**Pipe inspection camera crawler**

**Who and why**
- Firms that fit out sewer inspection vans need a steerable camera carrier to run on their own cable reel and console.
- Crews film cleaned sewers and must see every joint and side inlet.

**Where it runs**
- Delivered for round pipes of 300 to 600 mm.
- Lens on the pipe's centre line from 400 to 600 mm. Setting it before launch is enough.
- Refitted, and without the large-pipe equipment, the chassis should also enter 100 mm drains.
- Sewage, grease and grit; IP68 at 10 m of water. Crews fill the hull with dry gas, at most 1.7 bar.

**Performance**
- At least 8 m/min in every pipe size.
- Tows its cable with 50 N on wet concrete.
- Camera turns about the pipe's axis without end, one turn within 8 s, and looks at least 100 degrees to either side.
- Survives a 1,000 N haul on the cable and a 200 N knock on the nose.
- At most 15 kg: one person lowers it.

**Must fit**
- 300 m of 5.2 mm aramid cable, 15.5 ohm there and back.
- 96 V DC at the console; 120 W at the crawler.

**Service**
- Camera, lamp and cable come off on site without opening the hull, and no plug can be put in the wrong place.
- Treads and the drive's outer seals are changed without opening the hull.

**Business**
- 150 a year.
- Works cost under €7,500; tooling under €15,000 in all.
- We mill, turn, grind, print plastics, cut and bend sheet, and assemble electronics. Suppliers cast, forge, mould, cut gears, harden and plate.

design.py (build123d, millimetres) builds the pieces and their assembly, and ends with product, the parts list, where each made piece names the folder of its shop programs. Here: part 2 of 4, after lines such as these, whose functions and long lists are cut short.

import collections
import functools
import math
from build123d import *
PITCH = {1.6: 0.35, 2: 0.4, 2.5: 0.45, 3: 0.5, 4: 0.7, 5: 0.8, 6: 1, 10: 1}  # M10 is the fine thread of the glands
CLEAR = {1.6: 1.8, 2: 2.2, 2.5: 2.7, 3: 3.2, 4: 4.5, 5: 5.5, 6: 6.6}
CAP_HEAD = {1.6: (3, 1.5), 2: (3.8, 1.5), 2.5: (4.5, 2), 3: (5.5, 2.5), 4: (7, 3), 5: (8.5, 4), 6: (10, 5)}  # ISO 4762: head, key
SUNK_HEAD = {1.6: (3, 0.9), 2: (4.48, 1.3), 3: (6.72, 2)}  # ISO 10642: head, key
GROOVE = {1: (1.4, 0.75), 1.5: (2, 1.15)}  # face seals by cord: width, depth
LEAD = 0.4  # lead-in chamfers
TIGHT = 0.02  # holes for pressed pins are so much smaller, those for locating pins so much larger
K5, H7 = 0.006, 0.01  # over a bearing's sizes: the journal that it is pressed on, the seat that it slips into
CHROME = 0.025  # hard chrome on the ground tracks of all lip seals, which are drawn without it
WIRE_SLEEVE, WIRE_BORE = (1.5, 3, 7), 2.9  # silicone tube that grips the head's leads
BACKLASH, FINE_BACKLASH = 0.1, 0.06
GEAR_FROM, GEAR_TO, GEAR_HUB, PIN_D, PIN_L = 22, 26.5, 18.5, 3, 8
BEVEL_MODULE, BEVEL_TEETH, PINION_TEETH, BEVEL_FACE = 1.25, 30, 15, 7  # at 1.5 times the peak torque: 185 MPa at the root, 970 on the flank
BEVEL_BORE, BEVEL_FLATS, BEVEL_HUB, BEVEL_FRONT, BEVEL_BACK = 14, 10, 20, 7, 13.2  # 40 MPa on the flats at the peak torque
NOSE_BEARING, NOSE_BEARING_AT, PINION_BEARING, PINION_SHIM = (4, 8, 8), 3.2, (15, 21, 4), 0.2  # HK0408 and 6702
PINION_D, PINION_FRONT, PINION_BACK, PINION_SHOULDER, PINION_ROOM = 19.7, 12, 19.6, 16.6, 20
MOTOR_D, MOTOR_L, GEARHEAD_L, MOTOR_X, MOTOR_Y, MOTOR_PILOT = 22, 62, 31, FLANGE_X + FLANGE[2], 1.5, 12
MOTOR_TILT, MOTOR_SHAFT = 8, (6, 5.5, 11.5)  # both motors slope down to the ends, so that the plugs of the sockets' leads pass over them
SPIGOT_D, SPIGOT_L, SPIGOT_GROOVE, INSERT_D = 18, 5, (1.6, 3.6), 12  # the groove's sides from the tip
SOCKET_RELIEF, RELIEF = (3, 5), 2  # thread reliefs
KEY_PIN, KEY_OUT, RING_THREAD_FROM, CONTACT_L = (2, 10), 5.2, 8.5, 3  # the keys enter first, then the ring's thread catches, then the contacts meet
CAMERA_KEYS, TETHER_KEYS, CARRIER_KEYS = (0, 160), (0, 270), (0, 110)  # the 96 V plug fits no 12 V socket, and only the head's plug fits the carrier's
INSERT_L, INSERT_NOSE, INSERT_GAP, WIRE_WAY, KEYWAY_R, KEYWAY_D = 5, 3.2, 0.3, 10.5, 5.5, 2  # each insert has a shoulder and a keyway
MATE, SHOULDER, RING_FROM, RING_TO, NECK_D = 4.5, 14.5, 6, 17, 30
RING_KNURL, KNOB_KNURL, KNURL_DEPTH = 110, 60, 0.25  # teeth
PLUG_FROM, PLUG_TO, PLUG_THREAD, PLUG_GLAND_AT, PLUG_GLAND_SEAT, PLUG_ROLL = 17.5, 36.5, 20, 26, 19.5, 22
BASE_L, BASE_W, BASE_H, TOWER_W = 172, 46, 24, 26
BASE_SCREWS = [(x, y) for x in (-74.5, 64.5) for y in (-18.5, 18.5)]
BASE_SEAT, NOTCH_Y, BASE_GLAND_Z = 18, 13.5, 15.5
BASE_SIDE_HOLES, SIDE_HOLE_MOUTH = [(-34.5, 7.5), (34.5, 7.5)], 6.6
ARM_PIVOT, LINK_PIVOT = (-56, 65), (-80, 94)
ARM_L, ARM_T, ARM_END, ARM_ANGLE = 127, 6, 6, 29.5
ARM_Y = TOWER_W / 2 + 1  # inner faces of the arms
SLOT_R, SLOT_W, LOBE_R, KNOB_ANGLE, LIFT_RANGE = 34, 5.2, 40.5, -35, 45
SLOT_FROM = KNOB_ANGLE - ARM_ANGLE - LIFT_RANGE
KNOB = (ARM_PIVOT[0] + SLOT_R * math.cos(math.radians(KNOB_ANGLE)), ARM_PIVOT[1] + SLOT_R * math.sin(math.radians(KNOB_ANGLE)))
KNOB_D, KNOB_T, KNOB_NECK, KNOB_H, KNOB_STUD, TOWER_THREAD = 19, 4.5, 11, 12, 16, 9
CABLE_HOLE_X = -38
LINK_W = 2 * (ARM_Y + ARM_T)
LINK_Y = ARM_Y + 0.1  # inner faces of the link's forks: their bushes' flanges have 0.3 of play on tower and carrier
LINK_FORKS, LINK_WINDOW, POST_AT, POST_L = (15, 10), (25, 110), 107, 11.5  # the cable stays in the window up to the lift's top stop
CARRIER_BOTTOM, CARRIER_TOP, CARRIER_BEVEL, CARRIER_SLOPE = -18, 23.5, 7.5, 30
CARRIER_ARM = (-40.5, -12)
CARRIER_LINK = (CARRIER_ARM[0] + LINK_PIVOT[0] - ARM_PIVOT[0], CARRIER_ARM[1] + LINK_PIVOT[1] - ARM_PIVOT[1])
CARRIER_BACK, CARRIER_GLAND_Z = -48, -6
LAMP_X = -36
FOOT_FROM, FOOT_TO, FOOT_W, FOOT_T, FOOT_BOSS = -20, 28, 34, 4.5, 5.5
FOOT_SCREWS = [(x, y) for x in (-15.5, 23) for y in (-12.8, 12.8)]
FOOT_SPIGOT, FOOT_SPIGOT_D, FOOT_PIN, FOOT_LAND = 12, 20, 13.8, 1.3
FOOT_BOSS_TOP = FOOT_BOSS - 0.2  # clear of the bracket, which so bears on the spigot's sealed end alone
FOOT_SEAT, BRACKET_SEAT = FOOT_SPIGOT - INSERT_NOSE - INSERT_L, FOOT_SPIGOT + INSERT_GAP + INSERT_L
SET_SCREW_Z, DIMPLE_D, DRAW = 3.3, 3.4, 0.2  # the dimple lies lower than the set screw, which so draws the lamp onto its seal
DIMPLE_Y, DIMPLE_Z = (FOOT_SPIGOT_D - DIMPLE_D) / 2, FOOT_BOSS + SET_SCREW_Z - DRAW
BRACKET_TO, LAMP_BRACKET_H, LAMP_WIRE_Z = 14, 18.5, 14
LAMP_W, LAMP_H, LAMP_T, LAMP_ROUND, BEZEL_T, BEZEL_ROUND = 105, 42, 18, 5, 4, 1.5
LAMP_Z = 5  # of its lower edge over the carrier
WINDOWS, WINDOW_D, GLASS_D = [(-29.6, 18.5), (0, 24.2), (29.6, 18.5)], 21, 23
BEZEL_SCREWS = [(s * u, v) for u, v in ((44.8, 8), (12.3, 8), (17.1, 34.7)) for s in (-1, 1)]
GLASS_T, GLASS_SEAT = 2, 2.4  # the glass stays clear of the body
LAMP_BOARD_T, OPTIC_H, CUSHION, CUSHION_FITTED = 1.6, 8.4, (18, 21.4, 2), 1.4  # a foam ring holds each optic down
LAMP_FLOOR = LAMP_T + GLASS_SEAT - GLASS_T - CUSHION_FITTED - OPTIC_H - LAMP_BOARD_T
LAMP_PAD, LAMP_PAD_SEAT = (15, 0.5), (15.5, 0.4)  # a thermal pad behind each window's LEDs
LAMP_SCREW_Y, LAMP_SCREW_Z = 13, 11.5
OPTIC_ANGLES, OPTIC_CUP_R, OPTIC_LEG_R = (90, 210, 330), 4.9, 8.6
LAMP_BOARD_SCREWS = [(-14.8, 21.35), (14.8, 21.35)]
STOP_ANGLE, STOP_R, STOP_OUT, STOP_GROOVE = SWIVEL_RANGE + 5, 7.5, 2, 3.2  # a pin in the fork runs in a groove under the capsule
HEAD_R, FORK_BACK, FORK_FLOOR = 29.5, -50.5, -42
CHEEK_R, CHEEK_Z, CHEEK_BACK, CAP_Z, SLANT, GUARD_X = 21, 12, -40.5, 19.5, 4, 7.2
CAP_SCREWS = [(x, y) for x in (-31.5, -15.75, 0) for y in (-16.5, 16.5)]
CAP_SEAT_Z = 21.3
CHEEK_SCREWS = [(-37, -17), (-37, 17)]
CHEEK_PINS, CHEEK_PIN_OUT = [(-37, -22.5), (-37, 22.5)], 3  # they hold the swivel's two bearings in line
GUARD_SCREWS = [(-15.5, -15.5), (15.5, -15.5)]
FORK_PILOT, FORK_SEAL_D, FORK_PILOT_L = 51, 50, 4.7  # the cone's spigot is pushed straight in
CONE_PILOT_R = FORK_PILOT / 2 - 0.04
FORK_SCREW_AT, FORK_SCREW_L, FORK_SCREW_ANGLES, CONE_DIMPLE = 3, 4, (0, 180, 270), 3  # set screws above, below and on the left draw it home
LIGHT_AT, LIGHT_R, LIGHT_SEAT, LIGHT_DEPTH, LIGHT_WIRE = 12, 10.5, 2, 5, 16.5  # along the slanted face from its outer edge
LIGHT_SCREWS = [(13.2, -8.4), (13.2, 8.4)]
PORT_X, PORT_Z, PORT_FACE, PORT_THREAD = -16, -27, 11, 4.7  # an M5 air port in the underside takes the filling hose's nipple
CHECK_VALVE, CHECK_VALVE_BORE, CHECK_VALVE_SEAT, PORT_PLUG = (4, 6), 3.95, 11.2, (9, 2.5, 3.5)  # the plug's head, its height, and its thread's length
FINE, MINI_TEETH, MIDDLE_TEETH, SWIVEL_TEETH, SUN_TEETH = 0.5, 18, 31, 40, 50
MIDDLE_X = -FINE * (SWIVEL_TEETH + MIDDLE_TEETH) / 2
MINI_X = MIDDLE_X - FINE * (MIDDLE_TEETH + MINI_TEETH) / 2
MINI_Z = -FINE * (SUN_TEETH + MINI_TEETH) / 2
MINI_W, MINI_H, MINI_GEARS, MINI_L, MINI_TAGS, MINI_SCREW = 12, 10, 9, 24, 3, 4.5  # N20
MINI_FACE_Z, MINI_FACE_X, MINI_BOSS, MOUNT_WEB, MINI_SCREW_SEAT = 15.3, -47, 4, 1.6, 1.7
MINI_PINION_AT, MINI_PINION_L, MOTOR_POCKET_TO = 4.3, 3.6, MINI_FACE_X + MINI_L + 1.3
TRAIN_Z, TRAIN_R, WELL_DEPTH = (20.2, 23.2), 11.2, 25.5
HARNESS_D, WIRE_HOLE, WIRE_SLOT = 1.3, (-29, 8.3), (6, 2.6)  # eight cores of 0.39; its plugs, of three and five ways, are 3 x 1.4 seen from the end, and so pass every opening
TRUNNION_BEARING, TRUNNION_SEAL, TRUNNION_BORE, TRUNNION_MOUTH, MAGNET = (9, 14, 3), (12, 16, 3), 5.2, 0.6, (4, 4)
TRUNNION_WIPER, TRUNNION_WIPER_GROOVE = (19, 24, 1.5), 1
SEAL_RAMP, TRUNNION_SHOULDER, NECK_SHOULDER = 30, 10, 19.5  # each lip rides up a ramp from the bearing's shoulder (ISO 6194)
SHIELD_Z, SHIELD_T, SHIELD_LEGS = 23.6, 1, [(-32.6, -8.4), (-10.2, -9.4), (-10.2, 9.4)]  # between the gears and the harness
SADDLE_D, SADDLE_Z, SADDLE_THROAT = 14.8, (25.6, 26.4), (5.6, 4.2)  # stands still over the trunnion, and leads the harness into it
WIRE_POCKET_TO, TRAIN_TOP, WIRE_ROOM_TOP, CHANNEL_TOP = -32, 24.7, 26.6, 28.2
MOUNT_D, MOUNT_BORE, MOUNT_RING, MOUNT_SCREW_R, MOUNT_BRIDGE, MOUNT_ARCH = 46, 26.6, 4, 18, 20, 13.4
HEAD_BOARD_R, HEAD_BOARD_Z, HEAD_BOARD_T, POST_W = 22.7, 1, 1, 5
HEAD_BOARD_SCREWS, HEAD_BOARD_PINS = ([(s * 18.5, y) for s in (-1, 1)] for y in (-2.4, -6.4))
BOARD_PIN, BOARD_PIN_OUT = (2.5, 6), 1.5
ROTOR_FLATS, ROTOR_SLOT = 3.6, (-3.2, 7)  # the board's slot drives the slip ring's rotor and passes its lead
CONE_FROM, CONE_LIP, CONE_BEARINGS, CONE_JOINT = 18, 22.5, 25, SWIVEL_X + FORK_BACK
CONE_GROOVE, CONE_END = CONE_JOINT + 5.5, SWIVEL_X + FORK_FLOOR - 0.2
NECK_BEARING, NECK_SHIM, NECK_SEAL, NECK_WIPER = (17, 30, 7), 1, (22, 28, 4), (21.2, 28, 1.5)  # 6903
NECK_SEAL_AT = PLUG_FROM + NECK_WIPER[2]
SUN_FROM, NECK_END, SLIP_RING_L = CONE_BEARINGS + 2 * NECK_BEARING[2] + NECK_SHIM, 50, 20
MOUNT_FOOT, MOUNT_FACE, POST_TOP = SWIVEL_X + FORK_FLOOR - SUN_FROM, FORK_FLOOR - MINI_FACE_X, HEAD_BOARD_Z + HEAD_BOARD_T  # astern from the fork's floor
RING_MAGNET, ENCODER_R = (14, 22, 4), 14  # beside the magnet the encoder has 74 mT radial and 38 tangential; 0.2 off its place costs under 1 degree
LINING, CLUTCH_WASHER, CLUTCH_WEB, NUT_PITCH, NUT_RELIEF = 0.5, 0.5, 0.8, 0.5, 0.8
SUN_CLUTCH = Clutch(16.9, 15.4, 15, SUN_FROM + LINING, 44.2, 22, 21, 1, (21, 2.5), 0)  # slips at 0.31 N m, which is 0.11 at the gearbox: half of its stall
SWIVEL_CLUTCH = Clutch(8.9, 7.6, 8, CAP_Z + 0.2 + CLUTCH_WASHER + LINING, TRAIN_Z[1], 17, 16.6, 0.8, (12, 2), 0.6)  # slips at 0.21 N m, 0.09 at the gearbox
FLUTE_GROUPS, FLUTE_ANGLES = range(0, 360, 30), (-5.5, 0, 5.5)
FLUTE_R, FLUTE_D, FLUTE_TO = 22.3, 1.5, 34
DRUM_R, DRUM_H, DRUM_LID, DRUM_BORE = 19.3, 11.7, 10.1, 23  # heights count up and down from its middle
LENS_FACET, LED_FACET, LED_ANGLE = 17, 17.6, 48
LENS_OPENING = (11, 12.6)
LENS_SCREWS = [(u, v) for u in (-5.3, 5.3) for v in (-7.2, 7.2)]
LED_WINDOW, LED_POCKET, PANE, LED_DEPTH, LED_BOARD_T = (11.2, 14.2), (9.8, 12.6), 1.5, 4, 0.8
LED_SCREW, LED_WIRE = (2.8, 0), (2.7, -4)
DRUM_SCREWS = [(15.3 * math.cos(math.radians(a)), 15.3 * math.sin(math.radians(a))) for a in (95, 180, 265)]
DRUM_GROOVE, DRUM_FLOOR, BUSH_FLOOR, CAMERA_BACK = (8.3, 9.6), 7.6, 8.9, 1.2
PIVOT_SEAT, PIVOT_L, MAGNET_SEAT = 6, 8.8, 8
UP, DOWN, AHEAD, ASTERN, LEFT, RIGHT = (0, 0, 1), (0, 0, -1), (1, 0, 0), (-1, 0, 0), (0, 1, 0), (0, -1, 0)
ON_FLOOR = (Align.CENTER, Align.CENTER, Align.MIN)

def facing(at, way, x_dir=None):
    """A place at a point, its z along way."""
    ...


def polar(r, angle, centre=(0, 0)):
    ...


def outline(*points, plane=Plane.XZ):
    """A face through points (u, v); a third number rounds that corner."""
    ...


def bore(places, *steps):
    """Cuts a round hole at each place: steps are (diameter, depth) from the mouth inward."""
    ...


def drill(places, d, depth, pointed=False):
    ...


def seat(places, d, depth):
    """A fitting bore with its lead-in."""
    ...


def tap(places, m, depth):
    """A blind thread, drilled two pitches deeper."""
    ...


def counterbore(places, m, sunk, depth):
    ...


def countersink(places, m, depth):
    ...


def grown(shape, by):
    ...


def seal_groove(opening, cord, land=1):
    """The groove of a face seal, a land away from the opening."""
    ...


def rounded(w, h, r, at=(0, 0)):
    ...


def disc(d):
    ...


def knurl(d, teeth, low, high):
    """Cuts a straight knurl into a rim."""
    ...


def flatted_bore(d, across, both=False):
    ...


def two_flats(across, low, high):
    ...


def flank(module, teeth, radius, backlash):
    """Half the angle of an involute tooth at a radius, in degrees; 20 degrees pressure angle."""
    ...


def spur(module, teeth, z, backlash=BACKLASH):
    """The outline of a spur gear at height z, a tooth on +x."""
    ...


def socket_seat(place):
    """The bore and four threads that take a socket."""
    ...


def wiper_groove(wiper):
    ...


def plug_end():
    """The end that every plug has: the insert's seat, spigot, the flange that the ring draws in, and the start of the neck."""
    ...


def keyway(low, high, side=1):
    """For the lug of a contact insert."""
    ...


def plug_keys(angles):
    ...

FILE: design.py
# Lift

def tower():
    back = -BASE_L / 2
    with BuildSketch(Plane.XZ) as side:
        with BuildLine():
            Polyline((22, BASE_H), (22, BASE_H - 1), (back, BASE_H - 1), (back, 37), (-79, 45), (-79, 77), (-86.5, 85), (-86.5, LINK_PIVOT[1]))
            RadiusArc((-86.5, LINK_PIVOT[1]), (-73.5, LINK_PIVOT[1]), 6.5)
            Polyline((-73.5, LINK_PIVOT[1]), (-71.5, 83), (-54, 73), (-37, 53), (-22, 53), (-19.5, 45))
            RadiusArc((-19.5, 45), (22, BASE_H), -52)
        make_face()
        for x, z, r in ((back, 37, 8), (-79, 45, 5), (-79, 77, 5), (-86.5, 85, 8), (-71.5, 83, 9), (-54, 73, 12), (-37, 53, 10), (-22, 53, 6), (-19.5, 45, 6)):
            fillet(side.sketch_local.vertices().sort_by_distance((x, z, 0))[0], r)
    return side.sketch


def on_both_sides(points, half):
    return [facing((x, s * half, z), (0, s, 0)) for x, z in points for s in (-1, 1)]


def screw_notch(x, y):
    return facing((x, math.copysign(BASE_W / 2, y), BASE_SEAT + 6), (0, y, 0), AHEAD) * rounded(12.6, 12, 1.6)


def cable_ways():
    """Two pockets in the base's underside, each with its depth."""
    return (rounded(142, 22, 6.2, (7, 0)), 21), (rounded(26, 14, 6.2, (CABLE_HOLE_X + 6, 0)), 35)


def make_lift_base():
    with BuildPart() as base:
        extrude(rounded(BASE_L, BASE_W, 2), BASE_H, UP)
        extrude(tower(), TOWER_W / 2, both=True)
        for x, y in BASE_SCREWS:
            extrude(screw_notch(x, y), BASE_W / 2 - NOTCH_Y, LEFT if y < 0 else RIGHT, mode=Mode.SUBTRACT)
        drill([Pos(x, y, BASE_SEAT) for x, y in BASE_SCREWS], CLEAR[4], BASE_SEAT)
        for pocket, depth in cable_ways():
            extrude(pocket, depth, UP, mode=Mode.SUBTRACT)
        drill([Pos(CABLE_HOLE_X, 0, 62)], 8, 30)
        drill([facing((BASE_L / 2, 0, BASE_GLAND_Z), AHEAD)], 10, 10)  # M10 x 1 for the gland
        tap(on_both_sides((ARM_PIVOT, LINK_PIVOT, KNOB), TOWER_W / 2), 5, TOWER_THREAD)
        tap(on_both_sides(BASE_SIDE_HOLES, BASE_W / 2), 5, 7)
        bore(on_both_sides(BASE_SIDE_HOLES, BASE_W / 2), (SIDE_HOLE_MOUTH, 0), (5, (SIDE_HOLE_MOUTH - 5) / 2))
    return base.part


def clamp_slot():
    """Its ends stop the lift."""
    with BuildSketch() as slot:
        with BuildLine(mode=Mode.PRIVATE) as middle:
            CenterArc((0, 0), SLOT_R, SLOT_FROM, 2 * LIFT_RANGE)
        SlotArc(middle.edge(), SLOT_W)
    return slot.sketch


def make_arm():
    """The same on both sides: its bush goes in from either face."""
    heel, belly = SLOT_FROM, -62
    with BuildPart() as arm:
        with BuildSketch() as flat:
            with BuildLine():
                Polyline(polar(LOBE_R, belly), (83, -ARM_END), (ARM_L, -ARM_END))
                RadiusArc((ARM_L, -ARM_END), (ARM_L, ARM_END), -ARM_END)
                Polyline((ARM_L, ARM_END), (-4, ARM_END), polar(LOBE_R, heel - 14))
                RadiusArc(polar(LOBE_R, heel - 14), polar(LOBE_R, belly), -LOBE_R)
            make_face()
            for at, r in (((83, -ARM_END), 40), ((-4, ARM_END), 7), (polar(LOBE_R, heel - 14), 7), (polar(LOBE_R, belly), 30)):
                fillet(flat.vertices().sort_by_distance((*at, 0))[0], r)
            add(clamp_slot(), mode=Mode.SUBTRACT)
        extrude(amount=ARM_T)
        seat([Pos(x, 0, ARM_T) for x in (0, ARM_L)], 8, ARM_T)
        seat([facing((x, 0, 0), DOWN) for x in (0, ARM_L)], 8, 1)
    return arm.part


def make_link():
    with BuildPart() as link:
        with BuildSketch(Plane.XZ):
            with Locations((ARM_L / 2, 0)):
                SlotCenterToCenter(ARM_L, 2 * ARM_END)
        extrude(amount=LINK_W / 2, both=True)
        with BuildSketch():
            for x, depth in zip((0, ARM_L), LINK_FORKS):
                with Locations((x, 0)):
                    RectangleRounded(2 * depth, 2 * LINK_Y, 4.2)
            with Locations((sum(LINK_WINDOW) / 2, 0)):
                RectangleRounded(LINK_WINDOW[1] - LINK_WINDOW[0], 2 * ARM_Y - 2, 6)
        extrude(amount=ARM_END, both=True, mode=Mode.SUBTRACT)
        drill([facing((x, -LINK_W / 2, 0), RIGHT) for x in (0, ARM_L)], 8, LINK_W)
        drill([facing((POST_AT, -LINK_W / 2, 0), RIGHT)], 5, LINK_W / 2)  # M5 for the hook post
    return link.part


def make_knob():
    r, neck, under = KNOB_D / 2, KNOB_NECK / 2, KNOB_H - KNOB_T
    with BuildPart() as knob:  # M5 stud
        revolve(outline((0, -KNOB_STUD), (2, -KNOB_STUD), (2.5, 0.5 - KNOB_STUD), (2.5, -RELIEF), (1.95, -RELIEF), (1.95, 0), (neck - 0.3, 0), (neck, 0.3), (neck, under), (r - 0.5, under), (r, under + 0.5), (r, KNOB_H - 0.5), (r - 0.5, KNOB_H), (0, KNOB_H)), Axis.Z)
        knurl(KNOB_D, KNOB_KNURL, under, KNOB_H)
    return knob.part


def make_hook_post():
    with BuildPart() as post:
        revolve(outline((2.75, 0), (5.7, 0), (6, 0.3), (6, 1.5), (4.75, 2), (4.75, POST_L - LEAD), (4.75 - LEAD, POST_L), (2.75, POST_L)), Axis.Z)
    return post.part


def make_carrier():
    (ax, az), (lx, lz), low, top, half, r = CARRIER_ARM, CARRIER_LINK, CARRIER_BOTTOM, CARRIER_TOP, LINK_W / 2, ARM_END + 0.5
    with BuildPart() as carrier:
        extrude(outline((0, low), (0, top), (lx - r, top, 6), (lx - r, lz - r, 6), (CARRIER_BACK - 7, lz - r, 6), (CARRIER_BACK, lz - r - 4, 4.3), (CARRIER_BACK, low, 3)), TOWER_W / 2, both=True)
        extrude(outline((0, low), (0, top), (lx + 4, top), (CARRIER_BACK + 4, 3.5, 12), (ax + 3, -5, 8), (ax + 12.5, low, 6)), half, both=True)
        narrow = half - CARRIER_BEVEL * math.tan(math.radians(CARRIER_SLOPE))
        for s in (-1, 1):
            extrude(outline((0, s * narrow), (0, s * half), (-CARRIER_BEVEL, s * half), plane=Plane.XY), top, both=True, mode=Mode.SUBTRACT)
        socket_seat(facing((0, 0, 0), AHEAD, UP))
        drill([facing((0, 0, 0), AHEAD)], 14, -CARRIER_BACK - 8)  # wiring chamber
        tap([facing((CARRIER_BACK, 0, CARRIER_GLAND_Z), ASTERN)], 10, 13)  # for the gland
        drill([Pos(LAMP_X, 0, top)], 8, top)
        tap([Pos(LAMP_X + x, y, top) for x, y in FOOT_SCREWS], 3, 5)
        tap(on_both_sides((CARRIER_ARM, CARRIER_LINK), TOWER_W / 2), 5, 7.2)
    return carrier.part


# Lamp

def make_lamp_foot():
    with BuildPart() as foot:
        extrude(rounded(FOOT_TO - FOOT_FROM, FOOT_W, 1, ((FOOT_FROM + FOOT_TO) / 2, 0)), FOOT_T, UP)
        r = FOOT_SPIGOT_D / 2 - 0.02
        revolve(outline((0, 0), (15.5, 0), (15.5, FOOT_BOSS_TOP), (r, FOOT_BOSS_TOP), (r, FOOT_SPIGOT - 0.5), (r - 0.5, FOOT_SPIGOT), (0, FOOT_SPIGOT)), Axis.Z)
        seat([Pos(0, 0, FOOT_SPIGOT)], INSERT_D, FOOT_SPIGOT - FOOT_SEAT)
        drill([Pos(0, 0, FOOT_SEAT)], WIRE_WAY, FOOT_SEAT)
        keyway(FOOT_SEAT, FOOT_SPIGOT, -1)
        for z, inward in ((0, UP), (FOOT_SPIGOT, DOWN)):  # the upper O-ring lies beyond the set screw's hole
            extrude(Pos(0, 0, z) * seal_groove(disc(INSERT_D), 1, FOOT_LAND), GROOVE[1][1], inward, mode=Mode.SUBTRACT)
        bore([facing((0, FOOT_SPIGOT_D / 2, DIMPLE_Z), LEFT)], (DIMPLE_D, 0), (0, DIMPLE_D / 2))
        drill([Pos(-FOOT_PIN, 0, FOOT_BOSS)], KEY_PIN[0] + 0.05, FOOT_BOSS)
        countersink([Pos(x, y, FOOT_T) for x, y in FOOT_SCREWS], 3, FOOT_T)
    return foot.part


def make_lamp_bracket():
    """Its origin lies on its underside, over the foot's boss."""
    top, deep, shoulder = LAMP_BRACKET_H, FOOT_SPIGOT - FOOT_BOSS, BRACKET_SEAT - FOOT_BOSS
    with BuildPart() as bracket:
        extrude(outline((FOOT_FROM, 0), (BRACKET_TO, 0), (BRACKET_TO, top), (FOOT_FROM, top, 4)), FOOT_W / 2, both=True)
        seat([facing((0, 0, 0), DOWN)], FOOT_SPIGOT_D, deep)
        bore([facing((0, 0, 0), DOWN)], (INSERT_D, 0), (INSERT_D, shoulder), (WIRE_WAY, shoulder), (WIRE_WAY, top - 1.5))
        keyway(deep, shoulder, -1)
        drill([facing((-FOOT_PIN, 0, 0), DOWN)], KEY_PIN[0] + 0.2, KEY_PIN[1] - FOOT_BOSS + 0.5)
        drill([facing((0, FOOT_W / 2, SET_SCREW_Z), LEFT)], 3, FOOT_W / 2)  # M3 for the set screw
        front = facing((BRACKET_TO, 0, LAMP_Z + LAMP_WIRE_Z - FOOT_BOSS), AHEAD)
        drill([front], 4, BRACKET_TO)
        extrude(front * seal_groove(disc(4), 1, 0.8), GROOVE[1][1], ASTERN, mode=Mode.SUBTRACT)
        counterbore([facing((FOOT_FROM, s * LAMP_SCREW_Y, LAMP_Z + LAMP_SCREW_Z - FOOT_BOSS), ASTERN) for s in (-1, 1)], 3, 8, BRACKET_TO - FOOT_FROM)
    return bracket.part


@functools.cache
def lamp_face():
    with BuildSketch() as face:
        Rectangle(LAMP_W, 2 * LAMP_H, align=(Align.CENTER, Align.MIN))
        with Locations((0, LAMP_H - 115)):
            Circle(115, mode=Mode.INTERSECT)
        fillet([v for v in face.vertices() if v.Y > 1 and abs(v.X) > 1], 25)
        fillet([v for v in face.vertices() if v.Y < 1], 7)
    return face.sketch


@functools.cache
def lamp_pocket():
    """Three cups for the optics, joined for the one board."""
    with BuildSketch() as pocket:
        with Locations(*WINDOWS):
            Circle(WINDOW_D / 2 + 0.3)
        with Locations(*LAMP_BOARD_SCREWS[:1]):
            Rectangle(20, 11, rotation=11)
        with Locations(*LAMP_BOARD_SCREWS[1:]):
            Rectangle(20, 11, rotation=-11)
        fillet([v for v in pocket.vertices() if any(math.dist((v.X, v.Y), p) < 9 for p in LAMP_BOARD_SCREWS) and all(abs(v.Y - w[1]) > 0.01 for w in WINDOWS)], 5)
    return pocket.sketch


def make_lamp_body():
    with BuildPart() as body:
        extrude(lamp_face(), LAMP_T, UP)
        fillet(body.edges().group_by(Axis.Z)[0], LAMP_ROUND)
        extrude(Pos(0, 0, LAMP_T) * lamp_pocket(), LAMP_T - LAMP_FLOOR, DOWN, mode=Mode.SUBTRACT)
        extrude(Pos(0, 0, LAMP_T) * seal_groove(lamp_pocket(), 1, 1.5), GROOVE[1][1], DOWN, mode=Mode.SUBTRACT)
        drill([Pos(u, v, LAMP_FLOOR) for u, v in WINDOWS], *LAMP_PAD_SEAT)
        tap([Pos(u, v, LAMP_T) for u, v in BEZEL_SCREWS], 3, 7)
        tap([Pos(u, v, LAMP_FLOOR) for u, v in LAMP_BOARD_SCREWS], 2, 4)
        tap([facing((s * LAMP_SCREW_Y, LAMP_SCREW_Z, 0), DOWN) for s in (-1, 1)], 3, 4.9)
        drill([facing((0, LAMP_WIRE_Z, 0), DOWN)], 4, LAMP_FLOOR + 1)
    return body.part


def make_lamp_bezel():
    with BuildPart() as bezel:
        extrude(lamp_face(), BEZEL_T, UP)
        fillet(bezel.edges().group_by(Axis.Z)[-1], BEZEL_ROUND)
        seat([Pos(u, v, BEZEL_T) for u, v in WINDOWS], WINDOW_D, BEZEL_T)
        drill([facing((u, v, 0), DOWN) for u, v in WINDOWS], GLASS_D, GLASS_SEAT)
        countersink([Pos(u, v, BEZEL_T) for u, v in BEZEL_SCREWS], 3, BEZEL_T)
    return bezel.part


def make_lamp_board():
    with BuildPart() as board:
        extrude(grown(lamp_pocket(), -0.3), LAMP_BOARD_T, UP)
        drill([Pos(u, v, LAMP_BOARD_T) for u, v in LAMP_BOARD_SCREWS], CLEAR[2], LAMP_BOARD_T)
        drill([Pos(*polar(OPTIC_LEG_R, a, window), LAMP_BOARD_T) for window in WINDOWS for a in OPTIC_ANGLES], 1.5, LAMP_BOARD_T)
    return board.part


# Camera head

def washer_height(clutch):
    return clutch.gear + CLUTCH_WEB + LINING


def nut_height(clutch):
    return washer_height(clutch) + CLUTCH_WASHER + clutch.spring


def nut_shoulder(clutch):
    return nut_height(clutch) - clutch.spacer


def seal_track(seal, shoulder_d, start, shoulder):
    """A shaft's outline from the start of a seal's track, down its ramp, to a bearing's shoulder."""
    track = seal[0] / 2 - CHROME
    return [(track, start), (track, shoulder - (track - shoulder_d / 2) / math.tan(math.radians(SEAL_RAMP))), (shoulder_d / 2, shoulder)]


def clutch_stub(clutch, start, end):
    """A shaft's outline from the start of a clutch's seat, over the nut's shoulder, to the end of the thread."""
    r, thread, relief, shoulder = clutch.d / 2, clutch.thread / 2, clutch.thread / 2 - 0.7 * NUT_PITCH, nut_shoulder(clutch)
    return [(r, start), (r, shoulder), (relief, shoulder), (relief, shoulder + NUT_RELIEF), (thread, shoulder + NUT_RELIEF), (thread, end - 0.2), (thread - 0.2, end)]


def make_neck():
    journal, inside = (NECK_BEARING[0] + K5) / 2, INSERT_D / 2
    magnet, magnet_at, slip_ring_at = RING_MAGNET[0] / 2 - 0.025, NECK_END - RING_MAGNET[2], NECK_END - SLIP_RING_L
    with BuildPart() as neck:  # the clutch's nut also holds the head on it; the slip ring lies in the bore
        revolve(outline(*plug_end(), (NECK_D / 2, PLUG_FROM - 0.3), (NECK_D / 2 - 0.3, PLUG_FROM), *seal_track(NECK_SEAL, NECK_SHOULDER, PLUG_FROM, CONE_BEARINGS),
                        (journal, CONE_BEARINGS), (journal, SUN_FROM - 0.3), *clutch_stub(SUN_CLUTCH, SUN_FROM, magnet_at), (magnet, magnet_at), (magnet, NECK_END),
                        (inside + 0.3, NECK_END), (inside, NECK_END - 0.3), (inside, slip_ring_at), (WIRE_WAY / 2, slip_ring_at)), Axis.Z)
        two_flats(SUN_CLUTCH.flats, washer_height(SUN_CLUTCH) - 0.2, NECK_END)
        plug_keys(sorted({*CAMERA_KEYS, *CARRIER_KEYS}))  # the head also fits straight on the chassis
    return neck.part


def mount_screws():
    return [polar(MOUNT_SCREW_R, a) for a in (45, 135, 225, 315)]


def round_neck(r, z):
    """Places on the neck's axis system that face the fork's set screws."""
    return [Rot(0, 0, a) * facing((r, 0, z), AHEAD) for a in FORK_SCREW_ANGLES]


def make_cone():
    joint, pilot, land, root, groove_end = CONE_JOINT, CONE_PILOT_R, FORK_SEAL_D / 2 - 0.04, FORK_SEAL_D / 2 - 1.2, CONE_GROOVE + GROOVE[1.5][0]
    inside, outer, floor = MOUNT_D / 2, (NECK_BEARING[1] - TIGHT / 2) / 2, SUN_FROM
    collar, seal, wall, seal_end = NECK_D / 2 - 0.05, NECK_SEAL[1] / 2, NECK_SEAL[1] / 2 - 1.5, NECK_SEAL_AT + NECK_SEAL[2]
    with BuildPart() as cone:
        revolve(outline((seal + LEAD, CONE_FROM), (collar - 0.3, CONE_FROM), (collar, CONE_FROM + 0.3), (collar, CONE_LIP), (18.5, CONE_LIP, 2), (20.5, 28), (23, FLUTE_TO), (25, FLUTE_TO + 1.5, 3), (HEAD_R - 2.2, joint),
                        (pilot, joint), (pilot, joint + FORK_PILOT_L - 0.2), (land, joint + FORK_PILOT_L + 0.3), (land, CONE_GROOVE), (root, CONE_GROOVE), (root, groove_end), (land, groove_end), (land, CONE_END - 0.3), (land - 0.3, CONE_END),
                        (inside + LEAD, CONE_END), (inside, CONE_END - LEAD), (inside, floor), (outer + LEAD, floor), (outer, floor - LEAD), (outer, CONE_BEARINGS), (wall, CONE_BEARINGS), (wall, seal_end),
                        (seal, seal_end), (seal, CONE_FROM + LEAD)), Axis.Z)
        tap([Pos(x, y, floor) for x, y in mount_screws()], 2, 4.7)
        bore(round_neck(pilot, joint + FORK_SCREW_AT - DRAW), (CONE_DIMPLE, 0), (0, CONE_DIMPLE / 2))
        with BuildSketch(Plane.XY.offset(FLUTE_TO)):  # grip
            with Locations(*[Rot(0, 0, turn + a) * Pos(FLUTE_R + 1, 0) for turn in FLUTE_GROUPS for a in FLUTE_ANGLES]):
                SlotCenterToCenter(2, FLUTE_D)
        extrude(amount=-8, mode=Mode.SUBTRACT)
    return cone.part


def clutch_gear(clutch, teeth):
    """Its web runs between the linings; the upper one lies in its recess, with washer and spring."""
    deep = clutch.top - clutch.gear
    with BuildPart() as gear:
        extrude(spur(FINE, teeth, clutch.gear, FINE_BACKLASH), deep, UP)
        bore([Pos(0, 0, clutch.top)], (clutch.recess, 0), (clutch.recess, deep - CLUTCH_WEB), (clutch.d + 0.05, deep - CLUTCH_WEB), (clutch.d + 0.05, deep))
    return gear.part


def make_sun_gear():
    return clutch_gear(SUN_CLUTCH, SUN_TEETH)


def make_swivel_gear():
    return clutch_gear(SWIVEL_CLUTCH, SWIVEL_TEETH)


def clutch_washer(clutch):
    with BuildPart() as washer:  # keyed, so that spring and nut stand still while the gear slips
        with BuildSketch():
            Circle(clutch.recess / 2 - 0.2)
            add(flatted_bore(clutch.d + 0.2, clutch.flats + 0.2, True), mode=Mode.SUBTRACT)
        extrude(amount=CLUTCH_WASHER)
    return washer.part


def make_sun_washer():
    return clutch_washer(SUN_CLUTCH)


def make_swivel_washer():
    return clutch_washer(SWIVEL_CLUTCH)


def head_plan():
    """The head as seen along the swivel axis."""
    with BuildSketch() as plan:
        with BuildLine():
            Polyline((0, CHEEK_R), (-CHEEK_R - SLANT, CHEEK_R), (-32 - SLANT, 32), (FORK_BACK, 32), (FORK_BACK, -32), (-32 - SLANT, -32), (-CHEEK_R - SLANT, -CHEEK_R), (0, -CHEEK_R))
            ThreePointArc((0, -CHEEK_R), (CHEEK_R, 0), (0, CHEEK_R))
        make_face()
        fillet([v for v in plan.vertices() if abs(v.X + CHEEK_R + SLANT) < 0.01], 6.2)
    return plan.sketch


def head_section():
    with BuildSketch() as section:
        with BuildLine():
            Polyline((HEAD_R, 0), (FORK_BACK, 0), (FORK_BACK, HEAD_R - 2), (FORK_BACK + 4, HEAD_R), (0, HEAD_R))
            RadiusArc((0, HEAD_R), (HEAD_R, 0), HEAD_R)
        make_face()
    return section.sketch


@functools.cache
def head_body():
    """The skin from which fork, cheek, cap and guard are cut."""
    with BuildPart() as body:
        revolve(head_section(), Axis.X)
        extrude(head_plan(), 32, both=True, mode=Mode.INTERSECT)
    return body.part


def slab(x0, x1, z0, z1):
    return Solid.make_box(x1 - x0, 80, z1 - z0, Plane((x0, -40, z0)))


def light_place(side):
    """The outer edge of a slanted face: x runs inward along it, z out of it."""
    return facing((-HEAD_R - SLANT, side * HEAD_R, 0), (1, side, 0), (1, -side, 0))


@functools.cache
def light_pocket():
    with BuildSketch() as pocket:
        with Locations((LIGHT_AT, 0)):
            Circle(LIGHT_R)
        Rectangle(10.5, 30, align=(Align.MIN, Align.CENTER), mode=Mode.INTERSECT)
        with Locations((14, 0)):
            Rectangle(11, 11)
        fillet([v for v in pocket.vertices() if v.X > 10 and (v.X > 19 or abs(v.Y) > 6)], 2.1)
        fillet([v for v in pocket.vertices() if v.X < 11 and 5 < abs(v.Y) < 6], 1)
    return pocket.sketch


def wire_pocket():
    """Holds the slack of the leads that are plugged to the head board."""
    return facing((FORK_FLOOR, 0, 0), AHEAD, LEFT) * rounded(30, 20, 3.2, (0, -1.5))


def motor_pocket():
    """Room for the rotation motor."""
    return facing((FORK_FLOOR, 0, MINI_Z), AHEAD, LEFT) * rounded(MINI_W + 3, MINI_H + 2.6, 3.2)


def motor_well():
    return rounded(MINI_W + 0.6, 20, 4.2, (MINI_X, 0))


def motor_seat():
    return rounded(MINI_H + 0.4, 19.4, 1.6, (MINI_X, 0))


@functools.cache
def train_room():
    with BuildSketch() as room:
        Circle(TRAIN_R)
        with Locations((MINI_X / 2 - 2.8, 0)):
            Rectangle(5.6 - MINI_X, 2 * TRAIN_R)
        fillet(room.vertices().group_by(Axis.X)[0], 3.2)
    return room.sketch


def wire_room():
    """Over the gear shield and its saddle."""
    with BuildSketch() as room:
        add(rounded(33, 17, 3.2, (-16.5, 1.5)))
        Circle(SADDLE_D / 2 + 0.3)
    return room.sketch


def wire_channel():
    """Where the harness crosses the saddle."""
    return rounded(20, 4.4, 2.1, (-7, 0))


def wire_slot(wall=0.0):
    with BuildSketch() as slot:
        with Locations(WIRE_HOLE):
            SlotOverall(WIRE_SLOT[0] + 2 * wall, WIRE_SLOT[1] + 2 * wall)
    return slot.sketch

def make_fork():
    back, wall = facing((FORK_BACK, 0, 0), ASTERN), FORK_FLOOR - FORK_BACK
    with BuildPart() as fork:
        add(head_body())
        add([slab(CHEEK_BACK, 40, CHEEK_Z, 40), slab(GUARD_X, 40, -40, 0)], mode=Mode.SUBTRACT)
        with BuildSketch(Plane.XY.offset(-CHEEK_Z)):
            Polygon((-SLANT, 0), (-SLANT - 40, -40), (40, -40), (40, 40), (-SLANT - 40, 40), align=None)
            Circle(DRUM_R + 1)
        extrude(amount=2 * CHEEK_Z, mode=Mode.SUBTRACT)
        bore([back], (FORK_PILOT + 0.8, 0), (FORK_PILOT, 0.6), (FORK_PILOT, FORK_PILOT_L), (FORK_SEAL_D, CONE_GROOVE - CONE_JOINT), (FORK_SEAL_D, wall))
        drill([facing((FORK_BACK, 0, 0), AHEAD, UP) * place for place in round_neck(HEAD_R, FORK_SCREW_AT)], 3, HEAD_R - MOUNT_D / 2)  # M3
        extrude(Pos(0, 0, CHEEK_Z) * motor_well(), WELL_DEPTH, DOWN, mode=Mode.SUBTRACT)
        extrude(Pos(0, 0, CHEEK_Z) * seal_groove(motor_well(), 1, 0.8), GROOVE[1][1], DOWN, mode=Mode.SUBTRACT)
        extrude(wire_pocket(), WIRE_POCKET_TO - FORK_FLOOR, AHEAD, mode=Mode.SUBTRACT)
        extrude(motor_pocket(), MOTOR_POCKET_TO - FORK_FLOOR, AHEAD, mode=Mode.SUBTRACT)
        drill([facing((FORK_FLOOR, y, MINI_Z), ASTERN) for y in (-4.2, 4.2)], 3.5, MOTOR_POCKET_TO + MINI_TAGS - FORK_FLOOR)
        drill([facing((FORK_FLOOR, y, z), ASTERN) for y, z in HEAD_BOARD_SCREWS], 5, 1.5)  # clears the heads of the board's screws
        port, core, core_to = facing((PORT_X, 0, PORT_Z), DOWN), 5 - PITCH[5], PORT_THREAD + 2 * PITCH[5]
        drill([port * Pos(0, 0, HEAD_R)], PORT_FACE, HEAD_R)
        bore([port], (5, 0), (5, PORT_THREAD), (core, PORT_THREAD), (core, core_to), (CHECK_VALVE_BORE, core_to), (CHECK_VALVE_BORE, CHECK_VALVE_SEAT))
        drill([facing((FORK_FLOOR, 0, PORT_Z + CHECK_VALVE_SEAT + 0.5), ASTERN)], 3, PORT_X + 1 - FORK_FLOOR)  # lets the air in
        tap([Pos(x, y, CHEEK_Z) for x, y in CHEEK_SCREWS], 2.5, 4.8)
        tap([Pos(x, y, CHEEK_Z) for x, y in CAP_SCREWS[:2]], 2, 3.4)
        drill([Pos(x, y, CHEEK_Z) for x, y in CHEEK_PINS], PIN_D - TIGHT, PIN_L - CHEEK_PIN_OUT + 0.5)
        seat([Pos(0, 0, -CHEEK_Z)], 6, PIVOT_SEAT)
        drill([Pos(0, STOP_R, -CHEEK_Z)], PIN_D - TIGHT, PIN_L - STOP_OUT + 0.5)
        tap([facing((GUARD_X, y, z), AHEAD) for y, z in GUARD_SCREWS], 2, 4.7)
        for side in (-1, 1):
            face = light_place(side)
            inward = -Plane(face).z_dir
            extrude(face * light_pocket(), LIGHT_SEAT, inward, mode=Mode.SUBTRACT)
            extrude(face * grown(light_pocket(), -0.4), LIGHT_DEPTH, inward, mode=Mode.SUBTRACT)
            drill([face * Pos(LIGHT_WIRE, 0)], WIRE_BORE, 13)
            tap([face * Pos(*p) for p in LIGHT_SCREWS], 2, 3.7)
    return fork.part


def make_cheek():
    with BuildPart() as cheek:  # carries the swivel drive
        add(head_body())
        add(slab(CHEEK_BACK, 40, CHEEK_Z, CAP_Z), mode=Mode.INTERSECT)
        seat([Pos(0, 0, CAP_Z)], TRUNNION_BEARING[1] + H7, TRUNNION_BEARING[2])  # the bearing is bonded in
        seat([facing((0, 0, CHEEK_Z), DOWN)], *TRUNNION_SEAL[1:])
        extrude(Pos(0, 0, CHEEK_Z) * wiper_groove(TRUNNION_WIPER), TRUNNION_WIPER_GROOVE, UP, mode=Mode.SUBTRACT)
        drill([Pos(0, 0, CAP_Z)], TRUNNION_SEAL[0] + 0.5, CAP_Z - CHEEK_Z)
        extrude(Pos(0, 0, CAP_Z) * seal_groove(train_room(), 1, 0.8), GROOVE[1][1], DOWN, mode=Mode.SUBTRACT)
        drill([Pos(MIDDLE_X, 0, CAP_Z)], PIN_D - TIGHT, 4.7)
        extrude(Pos(0, 0, CHEEK_Z) * motor_seat(), MINI_FACE_Z - CHEEK_Z, UP, mode=Mode.SUBTRACT)
        drill([facing((x, y, CHEEK_Z), DOWN) for x, y in CHEEK_PINS], PIN_D + TIGHT, CHEEK_PIN_OUT + 0.7)
        drill([Pos(MINI_X, 0, CAP_Z)], 4.2, 8)
        extrude(Pos(0, 0, CHEEK_Z) * wire_slot(), CAP_Z - CHEEK_Z, UP, mode=Mode.SUBTRACT)
        counterbore([Pos(MINI_X, s * MINI_SCREW, CAP_Z) for s in (-1, 1)], 1.6, MINI_SCREW_SEAT, 8)
        counterbore([Pos(x, y, CAP_Z) for x, y in CHEEK_SCREWS], 2.5, 3.5, 8)
        drill([Pos(x, y, CAP_Z) for x, y in CAP_SCREWS[:2]], CLEAR[2], 8)
        tap([Pos(x, y, CAP_Z) for x, y in CAP_SCREWS[2:]], 2, 4.8)
    return cheek.part


def make_gear_shield():
    """A floor over the swivel's gears, with a chimney and a saddle for the harness; the cap holds it down."""
    with BuildPart() as shield:
        extrude(Pos(0, 0, SHIELD_Z) * grown(train_room(), -0.2), SHIELD_T, UP)
        with Locations(*[(x, y, CAP_Z) for x, y in SHIELD_LEGS]):
            Cylinder(1.3, SHIELD_Z - CAP_Z, align=ON_FLOOR)
        extrude(Pos(0, 0, CAP_Z) * wire_slot(1), SHIELD_Z - CAP_Z, UP)
        extrude(Pos(0, 0, CAP_Z) * wire_slot(), TRAIN_TOP - CAP_Z, UP, mode=Mode.SUBTRACT)
        extrude(Pos(0, 0, SHIELD_Z) * disc(SADDLE_D), SADDLE_Z[1] - SHIELD_Z, UP)
        drill([facing((0, 0, SHIELD_Z), DOWN)], SWIVEL_CLUTCH.nut[0] + 0.8, SADDLE_Z[0] - SHIELD_Z)
        with BuildSketch(Plane.XY.offset(SADDLE_Z[0])):
            SlotOverall(*SADDLE_THROAT, rotation=90)
        extrude(amount=SADDLE_Z[1] - SADDLE_Z[0], mode=Mode.SUBTRACT)
        fillet(shield.edges().group_by(Axis.Z)[-1], 0.6)
    return shield.part


def make_cheek_cap():
    with BuildPart() as cap:
        add(head_body())
        add(slab(CHEEK_BACK, 40, CAP_Z, 40), mode=Mode.INTERSECT)
        extrude(Pos(0, 0, CAP_Z) * train_room(), TRAIN_TOP - CAP_Z, UP, mode=Mode.SUBTRACT)
        extrude(Pos(0, 0, CAP_Z) * wire_room(), WIRE_ROOM_TOP - CAP_Z, UP, mode=Mode.SUBTRACT)
        extrude(Pos(0, 0, CAP_Z) * wire_channel(), CHANNEL_TOP - CAP_Z, UP, mode=Mode.SUBTRACT)
        counterbore([Pos(x, y, HEAD_R) for x, y in CAP_SCREWS], 2, HEAD_R - CAP_SEAT_Z, HEAD_R - CAP_Z)
    return cap.part


def make_nose_guard():
    with BuildPart() as guard:
        add(head_body())
        add(slab(GUARD_X, 40, -40, -CHEEK_Z), mode=Mode.INTERSECT)
        counterbore([facing((CHEEK_R, y, z), AHEAD) for y, z in GUARD_SCREWS], 2, CHEEK_R - GUARD_X - 2, CHEEK_R)
    return guard.part


def make_light_window():
    with BuildPart() as window:
        extrude(grown(light_pocket(), -0.1), LIGHT_SEAT, UP)
    return window.part


def make_light_cover():
    with BuildPart() as cover:
        extrude(outline((11, -11.3, 1.5), (22.5, -11.3, 1), (22.5, 11.3, 1), (11, 11.3, 1.5), (11, 5.5, 3), (9.2, 0, 10), (11, -5.5, 3), plane=Plane.XY), 1, UP)  # its nose makes a crescent of the window
        drill([Pos(*p, 1) for p in LIGHT_SCREWS], CLEAR[2], 1)
    return cover.part


def make_light_board():
    with BuildPart() as board:
        extrude(grown(light_pocket(), -0.55), 1, UP)
    return board.part


def make_motor_mount():
    """A ring that is piloted in the cone and keeps the bearings in, with a bridge for the rotation motor and two posts for the head board.
    Its z runs astern from the fork's floor."""
    ring = MOUNT_FOOT - MOUNT_RING
    with BuildPart() as mount:
        with Locations((0, 0, ring)):
            Cylinder(MOUNT_D / 2 - 0.02, MOUNT_RING, align=ON_FLOOR)
        with BuildSketch(Plane.XY.offset(MOUNT_FACE)):
            Circle(MOUNT_D / 2 - 0.02)
            with Locations((0, MINI_Z)):
                Rectangle(MOUNT_BRIDGE, MOUNT_BRIDGE, mode=Mode.INTERSECT)
        extrude(amount=ring - MOUNT_FACE)
        with BuildSketch(Plane.XY.offset(POST_TOP)):
            for screw, pin in zip(HEAD_BOARD_SCREWS, HEAD_BOARD_PINS):
                with Locations((screw[0], (screw[1] + pin[1]) / 2)):
                    SlotCenterToCenter(screw[1] - pin[1], POST_W, 90)
        extrude(amount=ring - POST_TOP)
        drill([Pos(0, 0, MOUNT_FOOT)], MOUNT_BORE, MOUNT_FOOT)
        with Locations((0, MINI_Z, MOUNT_FACE + MOUNT_WEB)):
            Box(MOUNT_ARCH, MOUNT_BRIDGE, MOUNT_FOOT, align=ON_FLOOR, mode=Mode.SUBTRACT)
        drill([Pos(0, MINI_Z, MOUNT_FOOT)], MINI_BOSS + TIGHT, MOUNT_FOOT)  # the motor's boss sets the centre distance
        drill([Pos(s * MINI_SCREW, MINI_Z, MOUNT_FOOT) for s in (-1, 1)], CLEAR[1.6], MOUNT_FOOT)
        drill([Pos(x, y, MOUNT_FOOT) for x, y in mount_screws()], CLEAR[2], MOUNT_RING)
        tap([facing((x, y, POST_TOP), DOWN) for x, y in HEAD_BOARD_SCREWS], 2, 4.7)
        drill([facing((x, y, POST_TOP), DOWN) for x, y in HEAD_BOARD_PINS], BOARD_PIN[0] - TIGHT, BOARD_PIN[1] - BOARD_PIN_OUT + 0.5)
    return mount.part


def make_head_board():
    with BuildPart() as board:
        with BuildSketch():
            Circle(HEAD_BOARD_R)
            with Locations((0, -29.3)):
                Rectangle(50, 40, mode=Mode.SUBTRACT)
            with Locations((sum(ROTOR_SLOT) / 2, 0)):
                SlotOverall(ROTOR_SLOT[1] - ROTOR_SLOT[0], ROTOR_FLATS + 0.2, mode=Mode.SUBTRACT)
        extrude(amount=HEAD_BOARD_T)
        drill([Pos(y, z, HEAD_BOARD_T) for y, z in HEAD_BOARD_SCREWS], CLEAR[2] + 0.2, HEAD_BOARD_T)
        drill([Pos(y, z, HEAD_BOARD_T) for y, z in HEAD_BOARD_PINS], BOARD_PIN[0] + 0.1, HEAD_BOARD_T)
    return board.part


def make_middle_gear():
    with BuildPart() as gear:
        extrude(spur(FINE, MIDDLE_TEETH, TRAIN_Z[0], FINE_BACKLASH), TRAIN_Z[1] - TRAIN_Z[0], UP)
        with Locations((0, 0, CAP_Z)):
            Cylinder(2.75, TRAIN_Z[0] - CAP_Z, align=ON_FLOOR)
        drill([Pos(0, 0, 26)], PIN_D + 0.05, 8)
    return gear.part


def drum_end(side):
    """What closes the capsule above (1) or below (-1): a spigot with its O-ring groove, and the disc."""
    r, (a, b) = DRUM_BORE / 2 - 0.02, DRUM_GROOVE
    section = [(r - 0.3, DRUM_FLOOR), (r, DRUM_FLOOR + 0.3), (r, a), (r - 0.75, a), (r - 0.75, b), (r, b), (r, DRUM_LID), (DRUM_R, DRUM_LID), (DRUM_R, DRUM_H - 0.3), (DRUM_R - 0.3, DRUM_H)]
    return [(x, side * z) for x, z in section]


def make_trunnion():
    """The capsule's upper lid, with a hollow shaft for the harness. The clutch's lower washer stands on the ends of its flats."""
    inside, journal = TRUNNION_BORE / 2, (TRUNNION_BEARING[0] + K5) / 2
    shoulder, end = CAP_Z - TRUNNION_BEARING[2], nut_height(SWIVEL_CLUTCH) + SWIVEL_CLUTCH.nut[1]
    with BuildPart() as trunnion:
        revolve(outline((inside + TRUNNION_MOUTH, DRUM_FLOOR), *drum_end(1), *seal_track(TRUNNION_SEAL, TRUNNION_SHOULDER, DRUM_H, shoulder), (journal, shoulder), (journal, CAP_Z - 0.3),
                        *clutch_stub(SWIVEL_CLUTCH, CAP_Z, end), (inside, end, TRUNNION_MOUTH), (inside, DRUM_FLOOR + TRUNNION_MOUTH)), Axis.Z)
        two_flats(SWIVEL_CLUTCH.flats, SWIVEL_CLUTCH.gear - LINING - CLUTCH_WASHER, end)
        countersink([Pos(x, y, DRUM_H) for x, y in DRUM_SCREWS], 2, 2)
    return trunnion.part


def make_pivot_pin():
    pocket = MAGNET[0] / 2 + 0.025
    with BuildPart() as pin:  # the swivel encoder's magnet goes in from its foot, and lies dry under its closed end
        revolve(outline((pocket, 0), (2.7, 0), (3.015, 0.6), (3.015, PIVOT_SEAT - 0.3), (2.98, PIVOT_SEAT), (2.98, PIVOT_L - 0.3), (2.68, PIVOT_L), (0, PIVOT_L), (0, MAGNET_SEAT), (pocket, MAGNET_SEAT)), Axis.Z)
    return pin.part


def facet(angle, distance):
    """A flat on the capsule: z out of it, y up."""
    return Rot(0, 0, angle) * facing((distance, 0, 0), AHEAD, LEFT)


def led_facet(side):
    """Its x points away from the lens."""
    return facet(side * LED_ANGLE, LED_FACET) * Rot(0, 0, 90 - 90 * side)


def make_capsule():
    r = DRUM_BORE / 2
    with BuildPart() as drum:
        revolve(outline((r, LEAD - DRUM_LID), (r + LEAD, -DRUM_LID), (DRUM_R, -DRUM_LID), (DRUM_R, DRUM_LID), (r + LEAD, DRUM_LID), (r, DRUM_LID - LEAD)), Axis.Z)
        front, sides = facet(0, LENS_FACET), [led_facet(s) for s in (-1, 1)]
        with Locations(front, *sides):
            Box(30, 30, 5, align=ON_FLOOR, mode=Mode.SUBTRACT)
        bore([front], (12.5, 0), (12.5, PANE), (10, PANE), (10, 10))
        tap([front * Pos(*p) for p in LENS_SCREWS], 1.6, 3.1)
        for face in sides:
            inward = -Plane(face).z_dir
            extrude(face * rounded(*LED_WINDOW, 2.2), PANE, inward, mode=Mode.SUBTRACT)
            extrude(face * rounded(*LED_POCKET, 1.6), LED_DEPTH, inward, mode=Mode.SUBTRACT)
            drill([face * Pos(*LED_WIRE)], WIRE_BORE, 9)
            drill([face * Pos(*LED_SCREW)], 1.6, 9)  # M1.6
        tap([facing((x, y, s * DRUM_LID), (0, 0, s)) for x, y in DRUM_SCREWS for s in (-1, 1)], 2, 4)
    return drum.part


def stop_groove():
    reach = STOP_ANGLE - math.degrees((STOP_GROOVE - PIN_D) / 2 / STOP_R)
    with BuildSketch() as groove:
        with BuildLine(mode=Mode.PRIVATE) as middle:
            CenterArc((0, 0), STOP_R, 90 - reach, 2 * reach)
        SlotArc(middle.edge(), STOP_GROOVE)
    return groove.sketch


def make_capsule_lid():
    with BuildPart() as lid:
        revolve(outline((0, -DRUM_FLOOR), *drum_end(-1), (4 + 0.3, -DRUM_H), (4, 0.3 - DRUM_H), (4, -BUSH_FLOOR), (0, -BUSH_FLOOR)), Axis.Z)
        extrude(Pos(0, 0, -DRUM_H) * stop_groove(), STOP_OUT, UP, mode=Mode.SUBTRACT)
        countersink([facing((x, y, -DRUM_H), DOWN) for x, y in DRUM_SCREWS], 2, 2)
    return lid.part


def make_lens_bezel():
    opening, mouth = LENS_OPENING
    with BuildPart() as bezel:
        extrude(rounded(15, 18.8, 1.5), 1.5, UP)
        bore([Pos(0, 0, 1.5)], (mouth, 0), (opening, (mouth - opening) / 2), (opening, 1.5))
        countersink([Pos(*p, 1.5) for p in LENS_SCREWS], 1.6, 1.5)
    return bezel.part


def make_led_board():
    with BuildPart() as board:
        extrude(rounded(LED_POCKET[0] - 0.3, LED_POCKET[1] - 0.3, 1.6), LED_BOARD_T, UP)
        drill([Pos(*LED_SCREW, LED_BOARD_T)], CLEAR[1.6], LED_BOARD_T)
    return board.part


# Bought parts

def key_socket(top, key, depth):
    with BuildSketch(Plane.XY.offset(top)) as hexagon:
        RegularPolygon(key / 2, 6, major_radius=False)
    extrude(hexagon.sketch, depth, DOWN, mode=Mode.SUBTRACT)


def shank(m, length):
    return [(0, -length), (0.38 * m, -length), (m / 2, 0.12 * m - length)]


@functools.cache
def make_cap_screw(m, length):
    r, key = CAP_HEAD[m][0] / 2, CAP_HEAD[m][1]
    with BuildPart() as screw:
        revolve(outline(*shank(m, length), (m / 2, 0), (r, 0), (r, 0.9 * m), (r - 0.08 * m, m), (0, m)), Axis.Z)
        key_socket(m, key, 0.55 * m)
    return screw.part


@functools.cache
def make_sunk_screw(m, length):
    r, key = SUNK_HEAD[m][0] / 2, SUNK_HEAD[m][1]
    with BuildPart() as screw:
        revolve(outline(*shank(m, length), (m / 2, m / 2 - r), (r, 0), (0, 0)), Axis.Z)
        key_socket(0, key, 0.44 * m)
    return screw.part


@functools.cache
def make_button_screw(m, length, head, height, key):
    with BuildPart() as screw:
        with BuildSketch(Plane.XZ):
            with BuildLine():
                Polyline((0.62 * key, height), (0, height), *shank(m, length), (m / 2, 0), (head / 2, 0), (head / 2, 0.15 * height))
                RadiusArc((head / 2, 0.15 * height), (0.62 * key, height), -0.6 * head)
            make_face()
        revolve(axis=Axis.Z)
        key_socket(height, key, 0.6 * height)
    return screw.part


def make_set_screw(m, length, point="flat"):
    tip = {"flat": shank(m, length), "cone": [(0, -length), (m / 8, -length), (m / 2, 3 * m / 8 - length)],
           "dog": [(0, -length), (1.6, -length), (1.75, 0.15 - length), (1.75, 2.75 - length), (m / 2, 2.75 - length)]}[point]
    with BuildPart() as screw:
        revolve(outline(*tip, (m / 2, 0), (0, 0)), Axis.Z)
        key_socket(0, m / 2, 0.5 * m)
    return screw.part


def make_shoulder_screw():
    """6 x 7, M5: the shoulder's end seats on z = 0."""
    with BuildPart() as screw:
        revolve(outline(*shank(5, 6), (2.5, 0), (2.985, 0), (2.985, 7.1), (5, 7.1), (5, 11), (4.4, 11.6), (0, 11.6)), Axis.Z)
        key_socket(11.6, 3, 2.4)
    return screw.part


@functools.cache
def make_ring(inside, outside, length, edge=0.0):
    """Washers, bushes, spacers, dowels, panes and magnets."""
    with BuildPart() as ring:
        Cylinder(outside / 2, length, align=ON_FLOOR)
        if edge:
            chamfer(ring.edges().filter_by(GeomType.CIRCLE), edge)
        if inside:
            Cylinder(inside / 2, length, align=ON_FLOOR, mode=Mode.SUBTRACT)
    return ring.part


def make_dowel(d, length):
    return make_ring(0, d, length, 0.1 * d)


def make_bearing_rings(bore_d, outside, width):
    split = bore_d + 0.32 * (outside - bore_d)
    return make_ring(bore_d, split, width), make_ring(split + 0.4, outside, width, 0.3)


def make_lip_seal(shaft, outside, width, pressed=0.2):
    """One lip faces the water and one the inside; both are drawn a little into the shaft that they press on."""
    r, h = shaft / 2 - pressed, (outside - shaft) / 2 + pressed
    with BuildPart() as seal:
        half = [(1, 0.9), (0.9, 1), (0.72, 1), (0.72, 0.62), (0.45, 0.62), (0.45, 0.95), (0.25, 0.95), (0, 0.82), (0, 0.75)]
        section = [*half, (0.2, 0.5), *[(a, 1 - b) for a, b in reversed(half)]]
        revolve(outline(*[(r + a * h, b * width) for a, b in section]), Axis.Z)
    return seal.part


@functools.cache
def make_o_ring(middle, cord):
    """A round O-ring as it sits: middle is the diameter through its cord."""
    with BuildPart() as ring:
        Torus(middle / 2, cord / 2)
    return ring.part


def make_laid_o_ring(opening, cord, land=1):
    """An O-ring as it lies in the groove of a face seal, the face on z = 0."""
    with BuildPart() as ring:
        path = Pos(0, 0, cord / 2 - GROOVE[cord][1]) * grown(opening, land + GROOVE[cord][0] / 2).face().outer_wire()
        with BuildSketch(Plane(path @ 0, z_dir=path % 0)):
            Circle(cord / 2)
        sweep(path=path)
    return ring.part


def make_flanged_bush():
    with BuildPart() as bush:  # 6 x 8 x 6 before it is pressed in, which closes its bore to 6.03; the flange's underside on z = 0
        revolve(outline((3.045, -5), (3.7, -5), (4.03, -4.5), (4.03, 0), (6, 0), (6, 0.95), (3.045, 0.95)), Axis.Z)
    return bush.part


def make_wave_washer(clutch, thickness=0.3, free=1.6, waves=3):
    """Drawn free, and so into its nut by as much as it is pressed."""
    wave = lambda a: (free - thickness) * (1 + math.cos(math.radians(waves * a))) / 2
    rims = [Edge.make_spline([Vector(*polar(d / 2, a), wave(a)) for a in range(0, 360, 15)], periodic=True) for d in (clutch.d + 0.3, clutch.recess - 0.4)]
    with BuildPart() as washer:
        add(Solid.extrude(Face.make_surface_from_curves(*rims), (0, 0, thickness)))
    return washer.part


def make_curved_washer(clutch, thickness=0.35, pressed=0.15):
    """Drawn a little into its nut and into the washer under it."""
    r, rise = clutch.lining / 2, clutch.spring + 2 * pressed - thickness
    with BuildPart() as washer:
        with BuildSketch(Plane.XZ):
            with BuildLine():
                for z in (-pressed, thickness - pressed):
                    ThreePointArc((-r - 0.1, z), (0, z + rise), (r + 0.1, z))
                for s in (-1, 1):
                    Line((s * (r + 0.1), -pressed), (s * (r + 0.1), thickness - pressed))
            make_face()
        extrude(amount=r + 1, both=True)
        add(Pos(0, 0, -1) * make_ring(clutch.d + 0.2, 2 * r, 3), mode=Mode.INTERSECT)
    return washer.part


def make_lining(clutch):
    return make_ring(clutch.d + 0.2, clutch.lining, LINING)


def make_round_nut(clutch, slots):
    outside, height = clutch.nut
    with BuildPart() as nut:
        add(make_ring(clutch.thread, outside, height))
        with Locations((0, 0, 0.6 * height)):
            with PolarLocations(outside / 2, slots):
                Box((outside - clutch.thread) / 2, outside / 10, height, align=ON_FLOOR, mode=Mode.SUBTRACT)
    return nut.part


def bevel_teeth(teeth, mate, heel, *front):
    """A straight bevel gear about z, the cones' apex at the origin, a tooth on +x. Its back begins at the heel (r, z); front runs from the axis to the teeth."""
    module, cone = BEVEL_MODULE, math.atan2(teeth, mate)
    reach, virtual = module * math.hypot(teeth, mate) / 2, teeth / math.cos(cone)
    inner = 1 - BEVEL_FACE / reach
    place = lambda h, f=1: (f * (reach * math.sin(cone) + h * math.cos(cone)), f * (reach * math.cos(cone) - h * math.sin(cone)))  # h above the pitch cone
    with BuildPart() as gear:
        revolve(outline(*front, place(-1.8 * module, inner), place(module, inner), place(module), heel, (0, heel[1])), Axis.Z)
        edge = []
        for h in (-1.25 * module, 0, 1.15 * module):
            r = module * virtual / 2 + h
            half = math.pi / virtual - math.radians(flank(module, virtual, r, 1.6 * BACKLASH))
            x, z = place(r * math.cos(half) - module * virtual / 2)
            edge.append(Vector(x, r * math.sin(half), z))
        other = [Vector(p.X, -p.Y, p.Z) for p in edge]
        sections = [Wire([Edge.make_three_point_arc(*[p * f for p in edge]), Edge.make_line(edge[2] * f, other[2] * f), Edge.make_three_point_arc(*[p * f for p in other[::-1]]), Edge.make_line(other[0] * f, edge[0] * f)]) for f in (inner - 0.02, 1.04)]
        gap = Solid.make_loft(sections, ruled=True)
        add([gap.rotate(Axis.Z, 360 * (k + 0.5) / teeth) for k in range(teeth)], mode=Mode.SUBTRACT)
    return gear.part


def make_bevel_wheel():
    front, back, hub = BEVEL_FRONT - MOTOR_Y, BEVEL_BACK - MOTOR_Y, BEVEL_HUB / 2
    with BuildPart() as wheel:
        add(bevel_teeth(BEVEL_TEETH, PINION_TEETH, (17.6, back), (0, front), (hub, front), (hub, front + 2)))
        extrude(flatted_bore(BEVEL_BORE, BEVEL_FLATS, True), back, UP, mode=Mode.SUBTRACT)
        chamfer(wheel.faces().sort_by(Axis.Z)[-1].inner_wires()[0].edges(), LEAD)
    return wheel.part


def make_bevel_pinion():
    nose, hub, tip, end = NOSE_BEARING[0] / 2 - 0.005, (PINION_BEARING[0] + K5) / 2, NOSE_BEARING_AT + 0.5, MOTOR_X - 2.5
    with BuildPart() as pinion:  # its tips are turned down to pass the bearing's shoulder
        add(bevel_teeth(PINION_TEETH, BEVEL_TEETH, (PINION_SHOULDER / 2, PINION_BACK), (0, tip), (nose - LEAD, tip), (nose, tip + LEAD), (nose, PINION_FRONT), (4, PINION_FRONT)))
        Cylinder(PINION_D / 2, end, align=ON_FLOOR, mode=Mode.INTERSECT)
        revolve(outline((0, PINION_BACK), (hub, PINION_BACK), (hub, end - 0.3), (hub - 0.3, end), (0, end)), Axis.Z)
        extrude(Pos(0, 0, MOTOR_X) * flatted_bore(MOTOR_SHAFT[0] + 0.02, MOTOR_SHAFT[1] + 0.02), MOTOR_SHAFT[2] + 0.3, DOWN, mode=Mode.SUBTRACT)
    return pinion.part
